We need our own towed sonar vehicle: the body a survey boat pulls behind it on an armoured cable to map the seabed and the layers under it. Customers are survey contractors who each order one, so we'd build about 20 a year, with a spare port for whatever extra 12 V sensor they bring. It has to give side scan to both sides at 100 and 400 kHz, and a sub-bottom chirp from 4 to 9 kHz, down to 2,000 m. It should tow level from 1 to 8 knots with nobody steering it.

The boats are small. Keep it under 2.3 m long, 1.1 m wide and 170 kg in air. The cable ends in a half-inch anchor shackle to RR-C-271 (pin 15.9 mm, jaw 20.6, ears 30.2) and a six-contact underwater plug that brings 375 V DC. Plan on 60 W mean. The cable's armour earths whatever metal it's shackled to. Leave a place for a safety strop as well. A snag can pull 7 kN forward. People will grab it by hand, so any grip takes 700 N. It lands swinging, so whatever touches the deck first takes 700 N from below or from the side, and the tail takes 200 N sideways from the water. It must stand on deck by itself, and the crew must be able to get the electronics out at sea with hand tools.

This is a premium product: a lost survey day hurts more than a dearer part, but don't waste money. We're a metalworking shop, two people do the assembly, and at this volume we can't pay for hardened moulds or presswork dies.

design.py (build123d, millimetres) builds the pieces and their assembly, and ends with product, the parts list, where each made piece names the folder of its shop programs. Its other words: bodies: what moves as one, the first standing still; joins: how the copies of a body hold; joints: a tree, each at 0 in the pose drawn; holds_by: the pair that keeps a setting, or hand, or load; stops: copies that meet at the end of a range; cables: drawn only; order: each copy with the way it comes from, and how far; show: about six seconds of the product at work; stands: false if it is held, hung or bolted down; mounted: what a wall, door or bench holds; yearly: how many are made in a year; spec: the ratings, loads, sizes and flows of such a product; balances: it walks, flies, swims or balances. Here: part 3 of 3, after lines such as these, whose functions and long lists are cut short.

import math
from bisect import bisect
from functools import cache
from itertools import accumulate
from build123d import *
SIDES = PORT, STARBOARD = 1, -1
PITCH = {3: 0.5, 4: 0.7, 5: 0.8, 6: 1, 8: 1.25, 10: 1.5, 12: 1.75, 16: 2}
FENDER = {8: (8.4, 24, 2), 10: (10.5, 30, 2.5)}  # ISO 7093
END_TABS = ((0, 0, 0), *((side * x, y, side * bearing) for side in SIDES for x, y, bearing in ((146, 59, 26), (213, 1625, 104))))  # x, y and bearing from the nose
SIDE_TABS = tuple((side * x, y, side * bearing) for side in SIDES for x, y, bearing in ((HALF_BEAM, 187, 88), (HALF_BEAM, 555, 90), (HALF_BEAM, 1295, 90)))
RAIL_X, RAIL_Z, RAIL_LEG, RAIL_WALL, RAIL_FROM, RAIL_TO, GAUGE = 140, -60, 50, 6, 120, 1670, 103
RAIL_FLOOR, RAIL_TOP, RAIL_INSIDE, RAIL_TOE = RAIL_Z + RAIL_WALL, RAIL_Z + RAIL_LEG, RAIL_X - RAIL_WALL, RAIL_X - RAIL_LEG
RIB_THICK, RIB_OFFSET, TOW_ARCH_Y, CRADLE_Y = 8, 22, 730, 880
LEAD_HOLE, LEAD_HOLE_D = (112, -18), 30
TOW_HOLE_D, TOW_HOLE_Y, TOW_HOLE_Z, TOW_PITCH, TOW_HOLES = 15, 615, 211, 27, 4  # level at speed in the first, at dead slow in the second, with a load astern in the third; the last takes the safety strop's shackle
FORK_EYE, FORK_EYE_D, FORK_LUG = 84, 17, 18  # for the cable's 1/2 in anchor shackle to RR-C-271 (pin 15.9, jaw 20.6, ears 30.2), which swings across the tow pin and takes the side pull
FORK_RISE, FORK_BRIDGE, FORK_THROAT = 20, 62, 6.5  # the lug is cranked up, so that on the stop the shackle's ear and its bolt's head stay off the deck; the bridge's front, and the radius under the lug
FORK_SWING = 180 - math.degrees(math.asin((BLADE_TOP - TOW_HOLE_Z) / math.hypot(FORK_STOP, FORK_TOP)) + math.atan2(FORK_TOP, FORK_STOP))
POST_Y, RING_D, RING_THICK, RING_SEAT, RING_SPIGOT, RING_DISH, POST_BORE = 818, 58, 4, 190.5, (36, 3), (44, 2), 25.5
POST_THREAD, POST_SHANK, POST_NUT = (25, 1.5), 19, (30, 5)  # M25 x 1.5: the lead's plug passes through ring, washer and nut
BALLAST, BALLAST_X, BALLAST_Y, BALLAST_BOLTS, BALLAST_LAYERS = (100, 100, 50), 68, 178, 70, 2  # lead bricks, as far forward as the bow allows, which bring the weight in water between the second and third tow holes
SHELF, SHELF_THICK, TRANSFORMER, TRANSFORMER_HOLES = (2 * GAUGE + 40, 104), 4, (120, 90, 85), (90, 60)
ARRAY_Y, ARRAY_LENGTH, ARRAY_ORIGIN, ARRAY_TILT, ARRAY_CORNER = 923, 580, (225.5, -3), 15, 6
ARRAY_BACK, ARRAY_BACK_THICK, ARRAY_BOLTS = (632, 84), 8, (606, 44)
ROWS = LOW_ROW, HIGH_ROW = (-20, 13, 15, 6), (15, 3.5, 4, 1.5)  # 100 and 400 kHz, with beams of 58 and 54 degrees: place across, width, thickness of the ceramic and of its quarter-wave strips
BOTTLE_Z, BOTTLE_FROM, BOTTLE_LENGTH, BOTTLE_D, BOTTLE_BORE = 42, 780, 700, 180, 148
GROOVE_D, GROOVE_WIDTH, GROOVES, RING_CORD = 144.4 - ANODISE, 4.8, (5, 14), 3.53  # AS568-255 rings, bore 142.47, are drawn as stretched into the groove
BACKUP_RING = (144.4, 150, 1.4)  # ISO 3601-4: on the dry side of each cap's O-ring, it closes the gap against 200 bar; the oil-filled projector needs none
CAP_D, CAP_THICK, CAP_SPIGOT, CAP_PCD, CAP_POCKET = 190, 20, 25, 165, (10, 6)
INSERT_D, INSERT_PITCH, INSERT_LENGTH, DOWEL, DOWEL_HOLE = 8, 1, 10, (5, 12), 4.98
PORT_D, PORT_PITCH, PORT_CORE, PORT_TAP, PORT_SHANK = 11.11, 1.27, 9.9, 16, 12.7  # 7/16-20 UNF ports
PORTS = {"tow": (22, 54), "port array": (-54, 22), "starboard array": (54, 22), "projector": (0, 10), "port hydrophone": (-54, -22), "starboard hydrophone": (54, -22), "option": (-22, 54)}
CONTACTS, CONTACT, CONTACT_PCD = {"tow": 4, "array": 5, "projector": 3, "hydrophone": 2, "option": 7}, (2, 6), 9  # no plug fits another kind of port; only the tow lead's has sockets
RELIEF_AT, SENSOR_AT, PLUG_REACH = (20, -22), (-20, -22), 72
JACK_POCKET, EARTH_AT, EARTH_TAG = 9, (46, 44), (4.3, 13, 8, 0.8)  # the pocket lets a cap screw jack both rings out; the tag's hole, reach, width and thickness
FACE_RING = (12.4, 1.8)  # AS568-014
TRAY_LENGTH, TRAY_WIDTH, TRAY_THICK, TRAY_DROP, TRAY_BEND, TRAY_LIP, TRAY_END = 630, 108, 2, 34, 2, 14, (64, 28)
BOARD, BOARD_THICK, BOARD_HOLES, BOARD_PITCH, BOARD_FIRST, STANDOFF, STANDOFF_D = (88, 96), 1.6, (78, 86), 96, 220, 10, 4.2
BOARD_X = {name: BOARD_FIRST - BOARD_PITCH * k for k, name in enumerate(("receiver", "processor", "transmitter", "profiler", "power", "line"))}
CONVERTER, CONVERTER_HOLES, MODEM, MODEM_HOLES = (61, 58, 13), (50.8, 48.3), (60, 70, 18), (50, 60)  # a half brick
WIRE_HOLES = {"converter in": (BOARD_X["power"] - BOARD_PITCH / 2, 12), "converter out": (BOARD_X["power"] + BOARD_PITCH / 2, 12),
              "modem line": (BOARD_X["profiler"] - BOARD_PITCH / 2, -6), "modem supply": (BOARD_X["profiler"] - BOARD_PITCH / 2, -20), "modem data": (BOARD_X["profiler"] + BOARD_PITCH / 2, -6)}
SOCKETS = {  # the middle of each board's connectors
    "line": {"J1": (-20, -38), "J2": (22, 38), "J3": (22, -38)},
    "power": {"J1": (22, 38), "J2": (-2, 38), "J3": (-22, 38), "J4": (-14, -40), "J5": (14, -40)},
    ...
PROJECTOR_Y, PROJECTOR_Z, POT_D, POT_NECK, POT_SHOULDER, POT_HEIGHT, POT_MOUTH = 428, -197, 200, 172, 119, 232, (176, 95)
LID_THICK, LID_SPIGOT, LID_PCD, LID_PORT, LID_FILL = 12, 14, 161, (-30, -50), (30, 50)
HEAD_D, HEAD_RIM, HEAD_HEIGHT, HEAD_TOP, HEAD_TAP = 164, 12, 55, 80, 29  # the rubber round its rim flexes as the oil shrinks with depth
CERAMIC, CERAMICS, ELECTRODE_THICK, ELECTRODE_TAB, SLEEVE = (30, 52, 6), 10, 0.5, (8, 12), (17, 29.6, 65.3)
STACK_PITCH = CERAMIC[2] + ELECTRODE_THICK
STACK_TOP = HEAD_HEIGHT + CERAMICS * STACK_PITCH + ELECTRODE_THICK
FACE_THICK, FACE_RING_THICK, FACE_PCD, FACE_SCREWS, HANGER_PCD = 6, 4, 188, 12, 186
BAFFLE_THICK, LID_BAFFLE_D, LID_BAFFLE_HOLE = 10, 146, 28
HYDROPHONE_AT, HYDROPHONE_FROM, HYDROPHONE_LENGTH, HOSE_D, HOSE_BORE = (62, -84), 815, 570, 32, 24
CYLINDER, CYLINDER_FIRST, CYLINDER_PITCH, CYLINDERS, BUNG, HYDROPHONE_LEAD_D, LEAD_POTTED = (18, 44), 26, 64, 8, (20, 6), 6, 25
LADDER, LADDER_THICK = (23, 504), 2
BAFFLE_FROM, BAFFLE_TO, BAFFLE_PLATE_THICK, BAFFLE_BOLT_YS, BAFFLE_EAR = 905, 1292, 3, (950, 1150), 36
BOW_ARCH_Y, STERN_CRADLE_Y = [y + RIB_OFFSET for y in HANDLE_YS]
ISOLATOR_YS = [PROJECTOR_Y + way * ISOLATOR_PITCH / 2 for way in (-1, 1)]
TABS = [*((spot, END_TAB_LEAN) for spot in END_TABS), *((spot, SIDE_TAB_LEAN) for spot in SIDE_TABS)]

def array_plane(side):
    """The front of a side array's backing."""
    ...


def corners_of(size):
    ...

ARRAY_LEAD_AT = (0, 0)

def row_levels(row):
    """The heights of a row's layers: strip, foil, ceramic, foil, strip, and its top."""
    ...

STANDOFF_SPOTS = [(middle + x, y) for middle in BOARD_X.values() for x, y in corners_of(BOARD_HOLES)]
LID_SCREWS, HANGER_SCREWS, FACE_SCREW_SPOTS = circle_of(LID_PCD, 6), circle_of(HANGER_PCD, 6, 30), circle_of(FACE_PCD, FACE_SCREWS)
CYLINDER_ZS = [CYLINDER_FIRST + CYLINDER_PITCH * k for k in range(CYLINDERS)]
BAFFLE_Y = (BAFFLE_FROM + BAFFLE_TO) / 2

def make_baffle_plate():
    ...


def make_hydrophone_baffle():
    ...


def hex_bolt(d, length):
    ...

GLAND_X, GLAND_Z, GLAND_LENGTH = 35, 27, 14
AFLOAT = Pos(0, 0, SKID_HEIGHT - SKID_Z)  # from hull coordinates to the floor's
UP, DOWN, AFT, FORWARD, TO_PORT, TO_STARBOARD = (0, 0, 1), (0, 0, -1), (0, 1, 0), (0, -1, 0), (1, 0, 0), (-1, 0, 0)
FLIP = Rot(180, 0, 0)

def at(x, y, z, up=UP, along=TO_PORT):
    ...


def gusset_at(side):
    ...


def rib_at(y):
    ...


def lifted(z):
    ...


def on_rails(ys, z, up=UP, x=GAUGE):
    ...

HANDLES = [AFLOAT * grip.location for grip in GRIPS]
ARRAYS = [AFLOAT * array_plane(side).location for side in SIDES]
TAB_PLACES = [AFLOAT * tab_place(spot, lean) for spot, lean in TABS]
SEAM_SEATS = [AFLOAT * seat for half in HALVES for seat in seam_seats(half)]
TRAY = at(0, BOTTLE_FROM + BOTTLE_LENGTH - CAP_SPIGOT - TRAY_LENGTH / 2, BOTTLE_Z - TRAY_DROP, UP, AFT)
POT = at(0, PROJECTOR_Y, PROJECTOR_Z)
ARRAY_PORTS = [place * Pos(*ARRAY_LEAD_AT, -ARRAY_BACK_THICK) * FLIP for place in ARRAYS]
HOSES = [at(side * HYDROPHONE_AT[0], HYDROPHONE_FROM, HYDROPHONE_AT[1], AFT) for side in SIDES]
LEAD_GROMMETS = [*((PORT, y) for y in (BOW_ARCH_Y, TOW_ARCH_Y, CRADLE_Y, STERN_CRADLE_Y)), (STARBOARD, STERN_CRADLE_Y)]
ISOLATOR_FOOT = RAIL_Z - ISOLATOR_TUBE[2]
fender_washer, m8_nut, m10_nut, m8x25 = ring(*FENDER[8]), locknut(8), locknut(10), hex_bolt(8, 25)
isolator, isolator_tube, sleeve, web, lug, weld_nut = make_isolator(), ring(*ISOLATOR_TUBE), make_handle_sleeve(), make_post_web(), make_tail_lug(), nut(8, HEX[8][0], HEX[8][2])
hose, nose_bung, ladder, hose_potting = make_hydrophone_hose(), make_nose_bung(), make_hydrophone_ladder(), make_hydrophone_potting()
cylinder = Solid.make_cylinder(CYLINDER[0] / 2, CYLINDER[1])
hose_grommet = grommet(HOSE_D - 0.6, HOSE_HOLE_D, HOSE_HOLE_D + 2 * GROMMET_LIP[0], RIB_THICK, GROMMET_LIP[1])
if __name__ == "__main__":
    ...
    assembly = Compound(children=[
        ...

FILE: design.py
        *[place * isolator_tube for place in on_rails(ISOLATOR_YS, ISOLATOR_FOOT)],  # Isolator tube
        *[place * fender_washer for place in on_rails(ISOLATOR_YS, ISOLATOR_FOOT, DOWN)],  # Isolator washer
        *[place * hex_bolt(8, 50) for place in on_rails(ISOLATOR_YS, ISOLATOR_FOOT - FENDER[8][2], DOWN)],  # Isolator bolt
        *[place * m8_nut for place in on_rails(ISOLATOR_YS, RAIL_FLOOR)],  # Isolator nut
        # Hydrophones
        *[place * hose for place in HOSES],  # Hydrophone hose
        *[place * lifted(z) * cylinder for place in HOSES for z in CYLINDER_ZS],  # Hydrophone ceramic
        *[place * FLIP * nose_bung for place in HOSES],  # Nose bung
        *[place * Pos(0, LADDER_THICK / 2, 0) * Rot(90, 0, 0) * ladder for place in HOSES],  # Hydrophone ladder
        *[place * hose_potting for place in HOSES],  # Hydrophone potting
        *[rib_at(y) * Pos(side * HYDROPHONE_AT[0], HYDROPHONE_AT[1]) * hose_grommet for y in (CRADLE_Y, STERN_CRADLE_Y) for side in SIDES],  # Hose grommet
        at(0, BAFFLE_Y, RAIL_FLOOR) * make_baffle_plate(),  # Baffle plate-1
        at(0, BAFFLE_Y, RAIL_FLOOR - BAFFLE_THICK) * make_hydrophone_baffle(),  # Hydrophone baffle-1
        *[place * hex_bolt(8, 20) for place in on_rails(BAFFLE_BOLT_YS, RAIL_FLOOR + BAFFLE_PLATE_THICK)],  # Baffle bolt
        *[place * m8_nut for place in on_rails(BAFFLE_BOLT_YS, RAIL_Z, DOWN)],  # Baffle nut
    ])


# ---------------------------------------------------------------- Parts list

STAINLESS, ALUMINIUM, ACETAL, NEOPRENE, BRASS = "stainless steel 316", "aluminium 6061-T6", "acetal (POM)", "rubber CR", "brass C260"

MADE = {
    ("ASA", "#dfc000 plastic"): ("Upper shell", "Lower shell"),
    (STAINLESS, "stainless steel"): (
        "Bow strip", "Stern strip", "End tab", "Side tab", "Handle washer", "Handle backing", "Deck washer", "Port rail", "Starboard rail", "Arch", "Cradle", "Stern cradle",
        "Tow plate", "Gusset", "Stay", "Tail plate", "Handle seat", "Fin cleat", "Skid post", "Transformer shelf", "Array bracket", "Array backing",
        "Strap", "Face ring", "Projector hanger", "Baffle plate", "Handle sleeve", "Post web", "Tail lug", "Keeper", "Post shoe", "Anode boss"),
    ("stainless steel 2205", "stainless steel"): ("Tow fork",),  # a snag on the stop bends it past the yield of 316
    ("phosphor bronze", "bronze"): ("Tow pin",),  # it doesn't gall in the plate, and wears in its stead
    (STAINLESS, "black paint"): ("Handle",),
    (ACETAL, "black plastic"): ("Deck ring", "Side fin", "Upright fin", "Thrust washer"),
    (ACETAL, "white plastic"): ("Guide disc", "Stack sleeve", "Keeper bush"),
    ("HDPE", "#8d8d8a plastic"): ("Skid", "Tail skid"),
    ("PVC", "#c9a45c plastic"): ("Hydrophone hose",),
    ("PVC", "dark grey plastic"): ("Nose bung",),
    (NEOPRENE, "black rubber"): ("Tab pad", "Handle pad", "Deck pad", "Post pad", "Array boot", "Liner", "Tail cushion", "Projector face"),
    ("phenolic laminate", "#6b4423 plastic"): ("Low strip", "High strip", "Hydrophone ladder"),
    (BRASS, "brass"): ("Low foil", "High foil", "Electrode"),
    (ALUMINIUM, "dark grey anodised aluminium"): ("Bottle tube", "Front cap", "Connector cap", "Projector housing", "Projector lid"),
    (ALUMINIUM, "aluminium"): ("Head mass",),
    ("aluminium 5052-H32", "aluminium"): ("Tray",),
    ("mild steel S235", "blackened steel"): ("Tail mass",),
    ("FR4", "green plastic"): ("Line board", "Power board", "Transmitter board", "Profiler board", "Processor board", "Receiver board")}
FASTENERS = {  # all A4-70; those that have no locknut or toothed washer have a nylon patch, since liquid threadlocker cracks the shell
    "ISO7380 M3x6": ("Board screw", "Module screw"), "ISO7380 M5x20": ("Face screw",), "ISO7380 M6x12": ("Transformer screw",),
    "ISO7380 M6x16": ("Seam screw",), "ISO7380 M6x20": ("Cap anode screw",),
    "ISO4762 M4x8": ("Earth screw",), "ISO4762 M4x10": ("Tray screw",), "ISO4762 M5x25": ("Lid screw",), "ISO4762 M6x20": ("Hanger screw",),
    "ISO4762 M8x14": ("Skid screw",), "ISO4762 M8x22": ("Frame anode screw",),
    "ISO4017 M8x20": ("Baffle bolt",), "ISO4017 M8x25": ("Handle bolt", "Bracket bolt", "Array bolt"), "ISO4017 M8x30": ("Fin bolt",), "ISO4017 M8x45": ("Tail skid bolt",),
    "ISO4017 M8x50": ("Isolator bolt",), "ISO4017 M8x130": ("Ballast bolt",), "ISO4017 M10x30": ("Top bolt", "Strap bolt"), "ISO4032 M8": ("Tail nut",),
    "ISO7040 M8": ("Fin nut", "Tail skid nut", "Ballast nut", "Bracket nut", "Array nut", "Isolator nut", "Baffle nut"), "ISO7040 M10": ("Pin nut", "Strap nut"),
    "ISO7089 M6": ("Seam washer",), "ISO7089 M10": ("Pin washer", "Strap washer"), "ISO2338 5x12": ("Jack dowel",), "ISO2338 10x30": ("Bottle peg",), "STANDOFF M3x10": ("Standoff",)}


def thread(male, d, start, end, pitch=None, spot=(0, 0)):
    return {"male": male, "d": d, "pitch": pitch or PITCH[d], "from": [*spot, start], "to": [*spot, end]}


def bought(name, material, finish, grams, *threads):
    return {"bought": name, "material": material, "finish": finish, "grams": grams, **({"threads": list(threads)} if threads else {})}


PORT_THREAD = thread(True, PORT_D, 0, -PORT_SHANK, PORT_PITCH)  # 7/16-20 UNF
INSERT = bought("solid thread insert M5, outside M8 x 1", STAINLESS, "stainless steel", 2, thread(True, INSERT_D, 0, INSERT_LENGTH, INSERT_PITCH), thread(False, 5, 0, INSERT_LENGTH))
SLEEVE_THREAD = (16, 10, 20, 1.5)


def bought_connector(kind, material="anodised aluminium", finish="dark grey plastic", grams=30):
    name = f"wet-mate bulkhead connector 7/16-20, {CONTACTS[kind]} {'pins' if kind == 'tow' else 'sockets'}, 600 V 10 A, 300 bar"
    return bought(f"{name}, {material}", material, finish, grams, PORT_THREAD, thread(True, *SLEEVE_THREAD))


def bought_plug(kind, name="plug"):
    return bought(f"wet-mate {name} with locking sleeve, {CONTACTS[kind]} {'sockets' if kind == 'tow' else 'pins'}, 600 V 10 A", "moulded neoprene, acetal", "#a3231b plastic", 35, thread(False, *SLEEVE_THREAD))


BOUGHT = {
    "Top washer": bought("large washer ISO 7093 M10", STAINLESS, "stainless steel", 12),
    **dict.fromkeys(("Isolator washer", "Skid washer", "Ballast washer"), bought("large washer ISO 7093 M8", STAINLESS, "stainless steel", 6)),
    **dict.fromkeys(("Cap washer", "Lid washer"), bought("serrated safety washer M5, 9 x 0.6", STAINLESS, "stainless steel", 0.2)),
    "Cap screw": bought("socket head cap screw M5 x 35, A4-70, threaded to the head", STAINLESS, "stainless steel", 6, thread(True, 5, 0, -35)),  # it also jacks the cap out past both rings
    "Connector nut": bought("gland locknut M25 x 1.5", STAINLESS, "stainless steel", 12, thread(False, POST_THREAD[0], 0, POST_NUT[1], POST_THREAD[1])),
    "Ballast": bought("lead brick 100 x 100 x 50, drilled, epoxy coated", "lead", "dark grey paint", 5600),
    "Split pin": {**bought("split pin ISO 1234 2.5 x 16", STAINLESS, "stainless steel", 0.6), "set": True},
    "Stress bolt": {"bought": "ISO4762 M16x150"},
    "Earth tag": bought("toothed solder tag M4", "tinned brass", "zinc steel", 0.5),
    "Cap O-ring": {"bought": f"ORING {GROOVE_D:g}x{RING_CORD}", "material": "rubber NBR"},
    "Back-up ring": {**bought("scarf-cut PTFE back-up ring ISO 3601-4, {:g} x {:g} x {:g}".format(*BACKUP_RING), "PTFE", "white plastic", 4), "flexible": True},  # it opens at its cut to pass the spigot
    "Lid O-ring": {"bought": f"ORING {GROOVE_D:g}x{RING_CORD}", "material": "rubber NBR"},
    "Face O-ring": {"bought": f"ORING {FACE_RING[0]}x{FACE_RING[1]}", "material": "rubber NBR"},
    "Tube insert": INSERT,
    "Jack insert": INSERT,
    "Tow connector": bought("wet-mate right-angle connector, 6 contacts, 600 V 10 A", "rubber CR on brass", "black plastic", 150, thread(True, POST_THREAD[0], 0, -POST_SHANK, POST_THREAD[1])),
    "Power connector": bought_connector("tow"), "Power plug": bought_plug("tow"),
    "Array connector": bought_connector("array"), "Array plug": bought_plug("array"),
    "Backing connector": bought_connector("array", STAINLESS, "stainless steel", 50),
    "Projector connector": bought_connector("projector"), "Projector plug": bought_plug("projector"),
    "Hydrophone connector": bought_connector("hydrophone"), "Hydrophone plug": bought_plug("hydrophone"),
    "Option connector": bought_connector("option"), "Dummy plug": bought_plug("option", "dummy plug"),
    "Relief plug": bought("pressure relief plug 7/16-20, opens at 0.7 bar", "titanium", "stainless steel", 14, PORT_THREAD),
    "Fill plug": bought("port plug 7/16-20", "titanium", "stainless steel", 14, PORT_THREAD),
    "Pressure sensor": bought("bulkhead pressure sensor 250 bar, 5 V, 7/16-20, flush ceramic diaphragm, anodised aluminium", "anodised aluminium", "dark grey plastic", 20, PORT_THREAD),
    "Anode": bought("zinc disc anode 50 x 12", "zinc", "zinc", 165),
    "Frame anode": bought("zinc disc anode 90 x 25 with steel insert", "zinc", "zinc", 870),
    "Transformer": bought("potted matching transformer 1:8, 1 to 10 kHz, 1 kVA pulse, leakage under 50 uH at the primary", "epoxy", "black plastic", 4500,
                          *(thread(False, 6, 0, 12, spot=spot) for spot in corners_of(TRANSFORMER_HOLES))),
    "Converter": bought("isolated half-brick DC converter 375 V to 48 V, 150 W", "aluminium", "black plastic", 115, *(thread(False, 3, 0, -7, spot=spot) for spot in corners_of(CONVERTER_HOLES))),
    "Modem": bought("subscriber-line modem module 12 V 4 W", "aluminium", "aluminium", 90, *(thread(False, 3, 0, -7, spot=spot) for spot in corners_of(MODEM_HOLES))),
    "Low band ceramic": bought("PZT-4 bar 88 x 13 x 15, 100 kHz", "ceramic", "#b9b4a2 plastic", 130),
    "High band ceramic": bought("PZT-4 bar 88 x 3.5 x 4, 400 kHz", "ceramic", "#b9b4a2 plastic", 9.4),
    "Ceramic ring": bought("PZT-8 ring 52 x 30 x 6", "ceramic", "#b9b4a2 plastic", 65),
    "Hydrophone ceramic": bought("end-capped, air-backed PZT-4 tube 18 x 44, 300 bar, -198 dB re 1 V/uPa", "ceramic", "#b9b4a2 plastic", 40),
    "Array potting": bought("two-part polyurethane potting resin for transducers", "polyurethane", "black plastic", 950),
    "Hydrophone potting": bought("two-part polyurethane potting resin for transducers", "polyurethane", "black plastic", 160),
    "Projector baffle": bought("syntactic sound-damping tile 10 mm, 300 bar, cut to a disc of 146", "epoxy", "dark grey plastic", 250),
    "Hydrophone baffle": bought("syntactic sound-damping tile 10 mm, 300 bar, cut to 176 x 387", "epoxy", "dark grey plastic", 1360),
    "Isolator": bought("half of a two-piece rubber mount, 32 x 15", NEOPRENE, "black rubber", 11),
    "Isolator tube": bought("spacer tube 12 x 8.4 x 28", STAINLESS, "stainless steel", 13),
    "Hose grommet": bought("grommet 31 x 42 x 8", NEOPRENE, "black rubber", 15),
    "Wire grommet": bought("grommet 4 x 7 x 2", NEOPRENE, "black rubber", 0.2),
    "Lead grommet": bought("split grommet 20 x 30 x 8", NEOPRENE, "black rubber", 9)}


# ---------------------------------------------------------------- Joins and order of assembly

def named(piece, first, last=None, step=1):
    """The names of a piece's copies: so many from the first, or from one number to another."""
    return [f"{piece}-{n}" for n in (range(1, first + 1) if last is None else range(first, last + 1, step))]


def joined(how, these, those):
    """Joins copies in pairs; each of the shorter list takes an equal run of the longer."""
    return [[this, those[k * len(those) // len(these)], how] for k, this in enumerate(these)]


def normal(place):
    return tuple(Plane(place).z_dir)


def put(copies, way, travel):
    return {"put": [copies] if isinstance(copies, str) else copies, "from": tuple(way), "travel": travel}


def put_each(copies, places, travel, sense=1):
    """Copies that come in along the z of their places; each place takes an equal run of them."""
    run = len(copies) // len(places)
    return [put(copies[k * run:(k + 1) * run], Vector(normal(place)) * sense, travel) for k, place in enumerate(places)]


def stretched(copies):
    return {"put": copies, "in_place": "opened"}


def poured(copy):
    return {"put": [copy], "in_place": "poured"}


def group(name, first, *steps):
    return {"group": name, "steps": [{"put": [first]}, *steps]}


def hoop(strip):
    """A seam strip with its tabs, and after welding their pads."""
    own = [k for k, name in enumerate(TAB_STRIPS) if name == strip]
    return group(f"hoop of {strip}", strip, *(put(TAB_NAMES[k], -Vector(normal(TAB_PLACES[k])), 30) for k in own),
                 *(put([f"Tab pad-{k + 1}", f"Tab pad-{k + 1 + SEAM_COUNT}"], normal(TAB_PLACES[k]), 10) for k in own))


def array_copies(n):
    """The layers of one side array, from its backing outward."""
    back, front = ([[f"{band} {piece}-{k}" for band in ("Low", "High")] for piece in ("strip", "foil")] for k in (2 * n - 1, 2 * n))
    return [*back, [*named("Low band ceramic", 6 * n - 5, 6 * n), *named("High band ceramic", 6 * n - 5, 6 * n)], *front[::-1], [f"Array boot-{n}"]]


RIBS, RAILS, TAB_NAMES = ["Arch-1", "Arch-2", "Cradle-1", "Stern cradle-1"], ["Port rail-1", "Starboard rail-1"], [*named("End tab", len(END_TABS)), *named("Side tab", len(SIDE_TABS))]
SEAM_COUNT, STRIPS = len(TABS), ["Bow strip-1", *named("Stern strip", 2)]
TAB_STRIPS = [STRIPS[0 if y < ARRAY_Y else 1 if x > 0 else 2] for (x, y, _), _ in TABS]
JOINS = [
    *([part, rail_name, "weld"] for part in (*RIBS, "Tail plate-1", "Keeper-1") for rail_name in RAILS),
    *joined("weld", RIBS[:2], ["Tow plate-1"]),
    *(join for others in (RAILS, ["Arch-2"], ["Tow plate-1"]) for join in joined("weld", named("Gusset", 2), others)),
    *(join for others in (RAILS, ["Arch-2"]) for join in joined("weld", named("Stay", 2), others)),
    *joined("weld", named("Handle seat", 4), [RIBS[0], RIBS[3]]),
    *joined("weld", named("Skid post", 4), RAILS * 2), *joined("weld", named("Skid post", 4), named("Post web", 2)),
    *joined("weld", named("Post shoe", 4), named("Skid post", 4)), *joined("weld", named("Anode boss", 2), named("Post web", 2)),
    *joined("weld", named("Strap bolt", 4), RAILS * 2), *joined("weld", [*named("Tail lug", 2), *named("Tail nut", 4)], ["Tail plate-1"]),
    *joined("weld", TAB_NAMES, TAB_STRIPS),  # TIG, at both edges of each tab
    *joined("glue", named("Tab pad", 2 * SEAM_COUNT), TAB_NAMES * 2),
    *joined("glue", named("Post pad", 4), named("Post shoe", 4)), ["Keeper bush-1", "Keeper-1", "press"],
    *(join for band_name in ("Low", "High") for join in (
        *joined("glue", named(f"{band_name} strip", 1, 3, 2), named("Array backing", 2)),
        *joined("glue", named(f"{band_name} foil", 4), named(f"{band_name} strip", 4)),
        *joined("glue", named(f"{band_name} strip", 2, 4, 2), named("Array potting", 2)),
        *joined("solder", named(f"{band_name} band ceramic", 12), named(f"{band_name} foil", 1, 3, 2)),
        *joined("solder", named(f"{band_name} band ceramic", 12), named(f"{band_name} foil", 2, 4, 2)))),
    *(join for one, other in (("boot", "backing"), ("potting", "backing"), ("potting", "boot")) for join in joined("glue", named(f"Array {one}", 2), named(f"Array {other}", 2))),
    *joined("glue", named("Liner", 2), ["Bottle tube-1"]),
    *joined("press", named("Jack dowel", 6), ["Bottle tube-1"]), ["Bottle peg-1", "Connector cap-1", "press"],
    *joined("press", named("Standoff", len(STANDOFF_SPOTS)), ["Tray-1"]),  # self-clinching; their heads lie flush in the sheet
    *(join for first in (1, 2) for join in joined("glue", named("Ceramic ring", CERAMICS), named("Electrode", first, first + CERAMICS - 1))),
    ["Tail cushion-1", "Tail mass-1", "glue"], ["Projector face-1", "Head mass-1", "glue"], ["Projector baffle-1", "Projector lid-1", "glue"],
    *joined("glue", named("Hydrophone ceramic", 2 * CYLINDERS), named("Hydrophone ladder", 2)), *joined("glue", named("Hydrophone ladder", 2), named("Hydrophone potting", 2)),
    *(join for piece in ("Nose bung", "Hydrophone potting") for join in joined("glue", named(piece, 2), named("Hydrophone hose", 2))),
    *joined("press", named("Hose grommet", 4), named("Hydrophone hose", 2) * 2),  # the rubber's own grip
    ["Hydrophone baffle-1", "Baffle plate-1", "glue"]]

ORDER = [
    # Frame
    {"put": [RAILS[0]]}, put(RIBS, UP, 200), put(RAILS[1], TO_STARBOARD, 100), put("Tow plate-1", UP, 100), put("Tail plate-1", UP, 200),
    *(put(f"Gusset-{n}", Vector(normal(gusset_at(side))) * side, 200) for n, side in enumerate(SIDES, 1)), put("Stay-1", TO_PORT, 30), put("Stay-2", TO_STARBOARD, 30),
    *put_each(named("Handle seat", 4), HANDLES, 150),
    put(named("Skid post", 4), DOWN, 100), put(named("Post web", 2), DOWN, 200), put([*named("Post shoe", 4), *named("Anode boss", 2)], DOWN, 40),
    put(["Keeper-1", *named("Tail lug", 2), *named("Tail nut", 4), *named("Strap bolt", 4)], DOWN, 260), put(named("Post pad", 4), DOWN, 40), put("Keeper bush-1", UP, 260),
    group("transformer", "Transformer shelf-1", put("Transformer-1", UP, 20), put(named("Transformer screw", 4), DOWN, 30)),
    put("@transformer", UP, 320), put(named("Ballast bolt", 4), UP, 360), put(named("Ballast", 2), DOWN, 200), put(named("Ballast", 3, 4), DOWN, 150),
    put(named("Ballast washer", 4), DOWN, 100), put(named("Ballast nut", 4), DOWN, 100),
    # Projector
    group("stack", "Head mass-1", put("Stack sleeve-1", UP, 100), put("Electrode-1", UP, 100),
          *(put(name, UP, 100) for k in range(1, CERAMICS + 1) for name in (f"Ceramic ring-{k}", f"Electrode-{k + 1}")),
          put("Tail mass-1", UP, 100), put("Stress bolt-1", UP, 180), put("Tail cushion-1", UP, 80), put("Projector face-1", DOWN, 30)),
    group("lid", "Projector lid-1", stretched(["Lid O-ring-1"]), put(["Face O-ring-8", "Face O-ring-11"], UP, 20), put(["Projector connector-2", "Fill plug-1"], UP, 30),
          put("Anode-2", UP, 40), put("Cap anode screw-2", UP, 50)),
    group("projector", "Projector housing-1", put("@stack", DOWN, 230), put("Face ring-1", DOWN, 30), put(named("Face screw", FACE_SCREWS), DOWN, 40),
          put("@lid", UP, 40), put(named("Lid washer", len(LID_SCREWS)), UP, 60), put(named("Lid screw", len(LID_SCREWS)), UP, 80), put("Projector baffle-1", UP, 60),
          put("Projector hanger-1", UP, 180), put(named("Hanger screw", len(HANGER_SCREWS)), UP, 200),
          put(named("Isolator", 4), DOWN, 30), put(named("Isolator", 5, 8), UP, 30), put(named("Isolator tube", 4), DOWN, 40)),
    put("@projector", DOWN, 320), put(named("Isolator washer", 4), DOWN, 150), put(named("Isolator bolt", 4), DOWN, 200), put(named("Isolator nut", 4), UP, 320),
    put("Projector plug-2", UP, 200),
    # Hydrophones
    *(group(f"ladder {n}", f"Hydrophone ladder-{n}", put(named("Hydrophone ceramic", CYLINDERS * (n - 1) + 1, CYLINDERS * n), UP, 30)) for n in (1, 2)),
    *(group(f"hydrophone {n}", f"Hydrophone hose-{n}", put(f"Nose bung-{n}", FORWARD, 40), put(f"@ladder {n}", AFT, HYDROPHONE_LENGTH), poured(f"Hydrophone potting-{n}")) for n in (1, 2)),
    put([*named("Hose grommet", 4), *named("Lead grommet", len(LEAD_GROMMETS))], AFT, 20), put("@hydrophone 1", AFT, 1050), put("@hydrophone 2", AFT, 1050),
    group("baffle", "Baffle plate-1", put("Hydrophone baffle-1", DOWN, 20)),
    put("@baffle", UP, 320), put(named("Baffle bolt", 4), UP, 320), put(named("Baffle nut", 4), DOWN, 180),
    # Side arrays
    put(named("Array bracket", 1, 3, 2), TO_PORT, 150), put(named("Array bracket", 2, 4, 2), TO_STARBOARD, 150),
    {"put": named("Bracket bolt", 8), "path": [(0, 0, -50), (0, 20, 0), (0, 0, -150)]}, put(named("Bracket nut", 8), UP, 320),
    *(group(f"array {n}", f"Array backing-{n}", put(f"Face O-ring-{11 + n}", normal(port), 20), put(f"Backing connector-{n}", normal(port), 30),
            *(put(layer, normal(place), 60) for layer in array_copies(n)), poured(f"Array potting-{n}")) for n, (place, port) in enumerate(zip(ARRAYS, ARRAY_PORTS), 1)),
    *put_each(["@array 1", "@array 2"], ARRAYS, 80), *put_each(named("Array bolt", 8), ARRAYS, 80), *put_each(named("Array nut", 8), ARRAYS, 25, -1),
    *put_each(named("Array plug", 3, 4), ARRAY_PORTS, 26),
    # Bottle
    group("tray", "Tray-1", put(named("Standoff", len(STANDOFF_SPOTS)), DOWN, 50), put(named("Wire grommet", len(WIRE_HOLES)), UP, 20), put("Guide disc-1", FORWARD, 20), put(named("Tray screw", 3, 4), AFT, 40),
          put(["Converter-1", "Modem-1"], DOWN, 60), put(named("Module screw", 8), UP, 130),
          put(["Line board-1", "Power board-1", "Profiler board-1", "Transmitter board-1", "Processor board-1", "Receiver board-1"], UP, 130), put(named("Board screw", len(STANDOFF_SPOTS)), UP, 130)),
    group("chassis", "Connector cap-1", put("Bottle peg-1", DOWN, 30), put(named("Jack insert", 4, 6), AFT, 30), put([*named("Face O-ring", len(PORTS)), *named("Face O-ring", 9, 10)], AFT, 20),
          put("Pressure sensor-1", AFT, 30),
          put(["Power connector-1", *named("Array connector", 2), "Projector connector-1", *named("Hydrophone connector", 2), "Option connector-1", "Relief plug-1"], AFT, 30),
          put("Earth tag-1", FORWARD, 20), put("Earth screw-1", FORWARD, 30), stretched(named("Back-up ring", 3, 4)), stretched(named("Cap O-ring", 3, 4)),
          put("@tray", FORWARD, 60), put(named("Tray screw", 2), FORWARD, 40)),
    group("front cap", "Front cap-1", put(named("Jack insert", 3), FORWARD, 30), stretched(named("Back-up ring", 2)), stretched(named("Cap O-ring", 2)),
          put("Anode-1", FORWARD, 20), put("Cap anode screw-1", FORWARD, 40)),
    group("bottle", "Bottle tube-1", put([*named("Tube insert", 3), *named("Jack dowel", 3)], FORWARD, 20), put([*named("Tube insert", 4, 6), *named("Jack dowel", 4, 6)], AFT, 20),
          stretched(named("Liner", 2)),  # the liners are wrapped round
          put("@front cap", FORWARD, 50), put(named("Cap washer", 3), FORWARD, 30), put(named("Cap screw", 3), FORWARD, 60),
          put("@chassis", AFT, BOTTLE_LENGTH), put(named("Cap washer", 4, 6), AFT, 60), put(named("Cap screw", 4, 6), AFT, 80)),
    put("@bottle", UP, 320), put(named("Strap", 2), UP, 320), put(named("Strap washer", 4), UP, 320), put(named("Strap nut", 4), UP, 320),
    put([*named("Array plug", 2), "Projector plug-1", *named("Hydrophone plug", 2), "Dummy plug-1"], AFT, 60),
    # Tail
    put(named("Side fin", 2), UP, 250), put(named("Fin cleat", 2), UP, 250), put(named("Fin bolt", 4), UP, 280),
    put("Upright fin-1", UP, 250), put(named("Fin bolt", 5, 6), TO_PORT, 60), put(named("Fin nut", 2), TO_STARBOARD, 60),
    put("Tail skid-1", DOWN, 100), put(named("Tail skid bolt", 2), TO_PORT, 60), put(named("Tail skid nut", 2), TO_STARBOARD, 60),
    # Shell
    *map(hoop, STRIPS),
    group("lower half", "Lower shell-1", *(put(f"@hoop of {strip}", UP, 50) for strip in STRIPS),
          *put_each(named("Seam washer", SEAM_COUNT), SEAM_SEATS[:SEAM_COUNT], 30), *put_each(named("Seam screw", SEAM_COUNT), SEAM_SEATS[:SEAM_COUNT], 40)),
    put("@lower half", DOWN, 280), put(named("Skid", 2), DOWN, 20), put(named("Skid washer", 4), DOWN, 30), put(named("Skid screw", 4), DOWN, 70),
    put(named("Frame anode", 2), DOWN, 50), put(named("Frame anode screw", 2), DOWN, 60),
    group("upper half", "Upper shell-1", *put_each(named("Handle washer", 8), HANDLES, 60), *put_each(named("Handle", 4), HANDLES, 60),
          *(step for piece, count in (("Handle pad", 4), ("Handle sleeve", 8), ("Handle backing", 4), ("Handle bolt", 8)) for step in put_each(named(piece, count), HANDLES, 60, -1)),
          put("Deck ring-1", UP, 30), put("Tow connector-1", UP, 40), *(put(name, DOWN, 200) for name in ("Deck pad-1", "Deck washer-1", "Connector nut-1"))),
    put("Power plug-1", AFT, 60), put("@upper half", UP, 520),
    *put_each(named("Handle sleeve", 9, 12), HANDLES, 15), *put_each(named("Top washer", 4), HANDLES, 15), *put_each(named("Top bolt", 4), HANDLES, 40),
    *put_each(named("Seam washer", SEAM_COUNT + 1, 2 * SEAM_COUNT), SEAM_SEATS[SEAM_COUNT:], 30), *put_each(named("Seam screw", SEAM_COUNT + 1, 2 * SEAM_COUNT), SEAM_SEATS[SEAM_COUNT:], 40),
    # Tow joint
    put("Tow fork-1", UP, 60), put(named("Thrust washer", 2), UP, 60), put("Tow pin-1", TO_STARBOARD, 70),
    put("Pin washer-1", TO_PORT, 40), put("Pin nut-1", TO_PORT, 40), put("Split pin-1", UP, 30)]


# ---------------------------------------------------------------- Leads

def lead(place, d, corners, finish="black rubber"):
    """A cable through corners, each rounded to a little over three diameters."""
    points = [(place * Pos(corner)).position for corner in corners]
    ways = [(b - a).normalized() for a, b in zip(points, points[1:])]
    through = [(points[0], ways[0])]
    for point, before, after in zip(points[1:], ways, ways[1:]):
        back = 3.2 * d * math.tan(math.radians(before.get_angle(after)) / 2)
        through += [(point - before * back, before), (point + after * back, after)]
    return {"d": d, "finish": finish, "through": [["fish", tuple(point), tuple(way)] for point, way in (*through, (points[-1], ways[-1]))]}


PLUG_Y = BOTTLE_FROM + BOTTLE_LENGTH + CAP_THICK + PLUG_REACH
SIDE_NAMES = {PORT: "port", STARBOARD: "starboard"}
LEAD_D, TOW_LEAD_D, LEAD_SHIFT, OVERHEAD = 8, 7, 3.5, 150
TOW_LOOP = 55  # behind the tow lead's plug; it pays out as the upper shell is lifted


def from_plug(name, x, z, loop=30):
    """From a plug on the bottle, round to a line along the hull."""
    u, v = PORTS[name]
    return [(-u, PLUG_Y, BOTTLE_Z + v), (-u, PLUG_Y + loop, BOTTLE_Z + v), (x, PLUG_Y + loop, z)]


def array_lead(side):
    x, z = side * (LEAD_HOLE[0] + LEAD_SHIFT), LEAD_HOLE[1] + LEAD_SHIFT
    behind, end = (array_plane(side).from_local_coords((*ARRAY_LEAD_AT, -ARRAY_BACK_THICK - PLUG_REACH - more)) for more in (32, 0))
    return lead(AFLOAT, LEAD_D, [*from_plug(f"{SIDE_NAMES[side]} array", x, z), (x, ARRAY_Y + 200, z), behind + (0, 100, 0), behind, end])


def array_cores(place):
    """A core from the connector's shank to the edge of each foil; the foils next to the backing are the return."""
    cores, bow = [], 12
    for row, way in ((LOW_ROW, -1), (HIGH_ROW, 1)):
        edge = row[0] - way * (row[1] / 2 + 0.5)
        for x, z, finish in zip((-2, 2), row_levels(row)[2:4], ("black rubber", "red rubber")):
            cores.append(lead(place, 1, [(x, 2 * way, PORT_SHANK - ARRAY_BACK_THICK), (x, 2 * way, bow), (x, edge, bow), (x, edge, z)], finish))
    return cores


def projector_leads():
    """From the bottle to the transformer, on to the lid, and within to the two sets of electrodes."""
    x, z, shelf = LEAD_HOLE[0] - LEAD_SHIFT, LEAD_HOLE[1] - LEAD_SHIFT, RAIL_FLOOR + SHELF_THICK
    gland = Vector(GLAND_X, BALLAST_Y + TRANSFORMER[1] / 2 + GLAND_LENGTH, shelf + GLAND_Z)
    u, v = LID_PORT
    under_lid, wall, tabs = POT_HEIGHT - LID_SPIGOT - 12, BOTTLE_BORE / 2 - 1.5, CERAMIC[1] / 2 + ELECTRODE_TAB[1] + 1
    return [lead(AFLOAT, LEAD_D, [*from_plug("projector", x, z), (x, BOW_ARCH_Y - 40, z), gland + (0, 30, 0), gland]),
            lead(AFLOAT, LEAD_D, [(u, BALLAST_Y, shelf + TRANSFORMER[2] + GLAND_LENGTH), (u, BALLAST_Y, OVERHEAD), (u, PROJECTOR_Y + v, OVERHEAD),
                                  (u, PROJECTOR_Y + v, PROJECTOR_Z + POT_HEIGHT + LID_THICK + PLUG_REACH)]),
            *(lead(POT, 1.6, [(u + 2 * way, v, POT_HEIGHT + LID_THICK - PORT_SHANK), (u + 2 * way, v, under_lid), (way * wall, 0, under_lid), (way * wall, 0, STACK_TOP - 4),
                              (way * tabs, 0, STACK_TOP - 4), (way * tabs, 0, HEAD_HEIGHT + first * STACK_PITCH)], finish) for way, first, finish in ((1, 0, "black rubber"), (-1, 1, "red rubber")))]


def hydrophone_leads(side, hose_place):
    """The lead, and its two cores, which every ceramic is soldered to."""
    x, z, inside, beside = side * HYDROPHONE_AT[0], HYDROPHONE_AT[1], HYDROPHONE_LENGTH - LEAD_POTTED, CYLINDER[0] / 2 + 0.5
    return [lead(AFLOAT, HYDROPHONE_LEAD_D, [*from_plug(f"{SIDE_NAMES[side]} hydrophone", x, z, 20), (x, HYDROPHONE_FROM + inside, z)]),
            *(lead(hose_place, 1, [(0, way * 1.5, inside), (0, way * 1.5, inside - 4), (0, way * beside, inside - 16), (0, way * beside, CYLINDER_ZS[0] + 5)], finish)
              for way, finish in ((1, "red rubber"), (-1, "black rubber")))]


BOARD_TOP, WIRE_D, MODULE_PINS = STANDOFF - TRAY_THICK + BOARD_THICK, 3, -12
SOCKET_HEIGHT, TALL_SOCKETS = 7, dict.fromkeys((("line", "J1"), ("line", "J2"), ("transmitter", "J3"), ("transmitter", "J4")), 15)  # those for 630 V stand higher


def socket(board_name, name):
    """The end of a wire on a board's connector; wires are laid in the tray's coordinates."""
    x, y = SOCKETS[board_name][name]
    return [(BOARD_X[board_name] + x, y, BOARD_TOP + TALL_SOCKETS.get((board_name, name), SOCKET_HEIGHT))]


def module_pins(hole):
    """The end of a wire that goes down through the tray to the converter or the modem."""
    (x, y), (middle, size) = WIRE_HOLES[hole], (BOARD_X["power"], CONVERTER) if "converter" in hole else (BOARD_X["profiler"], MODEM)
    return [(middle + math.copysign(size[0] / 2, x - middle), y, MODULE_PINS), (x, y, MODULE_PINS)]


def wire(start, end, height, finish="grey rubber"):
    return lead(TRAY, WIRE_D, [*start, (*start[-1][:2], height), (*end[-1][:2], height), *end[::-1]], finish)


def cap_wire(name, end, height, finish="grey rubber"):
    """From the shank of a connector, or of the pressure sensor, to a board."""
    (u, v), (x, y, _) = PORTS.get(name, SENSOR_AT), end[0]
    start, clear = TRAY_LENGTH / 2 + CAP_SPIGOT + CAP_THICK - PORT_SHANK, TRAY_LENGTH / 2 - 14
    return lead(TRAY, WIRE_D, [(start, u, TRAY_DROP + v), (clear, u, TRAY_DROP + v), (clear - 36, y, height), (x, y, height), *end], finish)


def earth_wire():
    """From the tow connector's shank to the tag on the cap."""
    (u, v), face, tail = PORTS["tow"], TRAY_LENGTH / 2, (EARTH_AT[0] - EARTH_TAG[1] + 2, TRAY_DROP + EARTH_AT[1])
    beside = (u, TRAY_DROP + v + WIRE_D)
    return lead(TRAY, 1.6, [(face + CAP_SPIGOT + CAP_THICK - PORT_SHANK, *beside), (face - 15, *beside), (face - 15, *tail), (face - EARTH_TAG[3], *tail)], "green rubber")


CABLES = [  # the first lies free, so that the upper shell lifts 300 mm before it is unplugged
    lead(AFLOAT, TOW_LEAD_D, [*from_plug("tow", 0, OVERHEAD, TOW_LOOP), (0, POST_Y, OVERHEAD), (0, POST_Y, RING_SEAT + RING_THICK - RING_DISH[1] - POST_SHANK)]),
    *(array_lead(side) for side in SIDES), *(core for place in ARRAYS for core in array_cores(place)),
    *projector_leads(), *(cable for side, place in zip(SIDES, HOSES) for cable in hydrophone_leads(side, place)),
    cap_wire("tow", socket("line", "J1"), 84, "orange rubber"), earth_wire(),
    wire(socket("line", "J2"), module_pins("converter in"), 48, "orange rubber"),
    wire(socket("line", "J3"), module_pins("modem line"), 52),
    wire(module_pins("converter out"), socket("power", "J1"), 48, "red rubber"),
    wire(socket("power", "J2"), socket("profiler", "J1"), 54, "red rubber"),
    wire(socket("power", "J3"), socket("transmitter", "J1"), 60, "red rubber"),
    wire(socket("power", "J4"), socket("processor", "J1"), 58, "red rubber"),
    wire(socket("power", "J5"), module_pins("modem supply"), 46, "red rubber"),
    wire(module_pins("modem data"), socket("processor", "J5"), 44),
    wire(socket("processor", "J2"), socket("receiver", "J1"), 40),
    wire(socket("processor", "J3"), socket("transmitter", "J2"), 40),
    wire(socket("processor", "J4"), socket("profiler", "J2"), 48),
    wire(socket("transmitter", "J5"), socket("receiver", "J2"), 44),
    cap_wire("port array", socket("transmitter", "J3"), 72), cap_wire("starboard array", socket("transmitter", "J4"), 68), cap_wire("projector", socket("profiler", "J3"), 78),
    cap_wire("port hydrophone", socket("receiver", "J3"), 40), cap_wire("starboard hydrophone", socket("receiver", "J4"), 35),
    cap_wire("sensor", socket("processor", "J6"), 62), cap_wire("option", socket("processor", "J7"), 52)]

FORK = ["Tow fork-1", "Tow pin-1", *named("Thrust washer", 2), "Pin washer-1", "Pin nut-1", "Split pin-1"]
TOW_POINT, SHACKLE_POINT = (tuple(at(0, TOW_HOLE_Y - ahead, TOW_HOLE_Z + rise).position) for ahead, rise in ((0, 0), (FORK_EYE + FORK_EYE_D / 2, FORK_RISE)))
SNATCH = {"Bottle tube-1": 1150, "Projector housing-1": 1000, "Ballast-3": 560, "Transformer-1": 230, "Array backing-1": 290, "Tail plate-1": 380}  # their shares of 7 kN on the hoist
product = {
    "name": "Towed side scan and sub-bottom sonar vehicle",
    "yearly": 20,
    "pieces": {**{name: {"folder": name.lower().replace(" ", "_"), "material": material, "finish": finish} for (material, finish), names in MADE.items() for name in names},
               **{name: {"bought": size, "material": STAINLESS, "finish": "stainless steel"} for size, names in FASTENERS.items() for name in names}, **BOUGHT},
    "bodies": {"fish": [], "fork": FORK},
    "joins": JOINS,
    "joints": [{"name": "tow pin", "type": "hinge", "on": "fish", "moves": "fork", "at": TOW_POINT, "axis": TO_STARBOARD, "range": [0, FORK_SWING], "holds_by": "load"}],  # in the first hole; in the next two the fork stops 37 degrees above level, and the cable swings on in the shackle's bow
    "stops": [{"joint": "tow pin", "at": angle, "between": ["Tow fork-1", "Tow plate-1"]} for angle in (0, FORK_SWING)],
    # Rails
    #   375 V DC, 0.2 A mean: deck unit, tow cable, tow connector, tow lead, line board J1, 1 A fuse, chokes, inrush resistor, J2, converter. The deck switch is the stop; resistors bleed both banks.
    #   Earth: a core of the tow lead, earth screw, connector cap; on by the toothed washers and cap screws to tube and front cap. The frame carries no live part, and is earthed through the fork by the cable's armour; no metal joins it to the bottle.
    #   48 V, 3 A: converter, power board J1 and its 4,000 uF bank, which gives the pulses: 3.5 A by J2 to profiler board J1, 11 A for 2 ms by J3 to transmitter board J1.
    #   12 V, 1 A: power board J4 to processor J1 and on by its J7 to the option port; power board J5 to the modem. The profiler and transmitter boards make their own for the gate drivers.
    #   5 V, 0.2 A: processor board, by J2 to the receiver and J6 to the pressure sensor. 3.3 V, 0.1 A: on the processor board for the controller and the motion sensors, and on the receiver for its amplifiers.
    # Loads and sensors
    #   Side arrays: transmitter board J3 and J4, array leads, backing connectors, a core to each foil; echoes by its J5 to receiver J2; gain by processor J2.
    #   Projector: profiler board's coil, resistors and clamp, its J3, projector lead, transformer, lid connector, two sets of electrodes; 500 V peak at most.
    #   Hydrophones: their leads to receiver J3 and J4. Pressure sensor: processor J6. Data: processor J5, modem, line board J3, coupling capacitors, tow cable.
    "cables": CABLES,
    "order": ORDER,
    "show": [{"move": {"tow pin": 90}, "seconds": 1.5}, {"move": {"tow pin": 35}, "seconds": 1.5}, {"move": {"tow pin": 120}, "seconds": 1.5}, {"move": {"tow pin": 0}, "seconds": 1.5}],
    "balances": True,  # it is towed, and its weight and fins hold it level
    "stands": False,
    "mounted": ["Tow plate-1"],  # it hangs from the ship's cable by this plate, through the fork
    "spec": {"size": [2000, None, None], "grams": 136000, "volts": 375, "watts": 60,
             "loads": [{"on": "Tow fork-1", "newtons": 7000, "way": FORWARD, "at": SHACKLE_POINT},  # a snag: five times its weight
                       *({"on": name, "newtons": newtons, "way": DOWN} for name, newtons in SNATCH.items()),
                       {"on": "Handle-1", "newtons": 700, "way": UP},
                       {"on": "Skid-1", "newtons": 700, "way": TO_STARBOARD}, {"on": "Tail skid-1", "newtons": 700, "way": UP},  # a swinging landing
                       {"on": "Upright fin-1", "newtons": 200, "way": TO_PORT},
                       {"in": "Bottle tube-1", "bar": 200}]}}  # 2,000 m of sea, which presses from outside
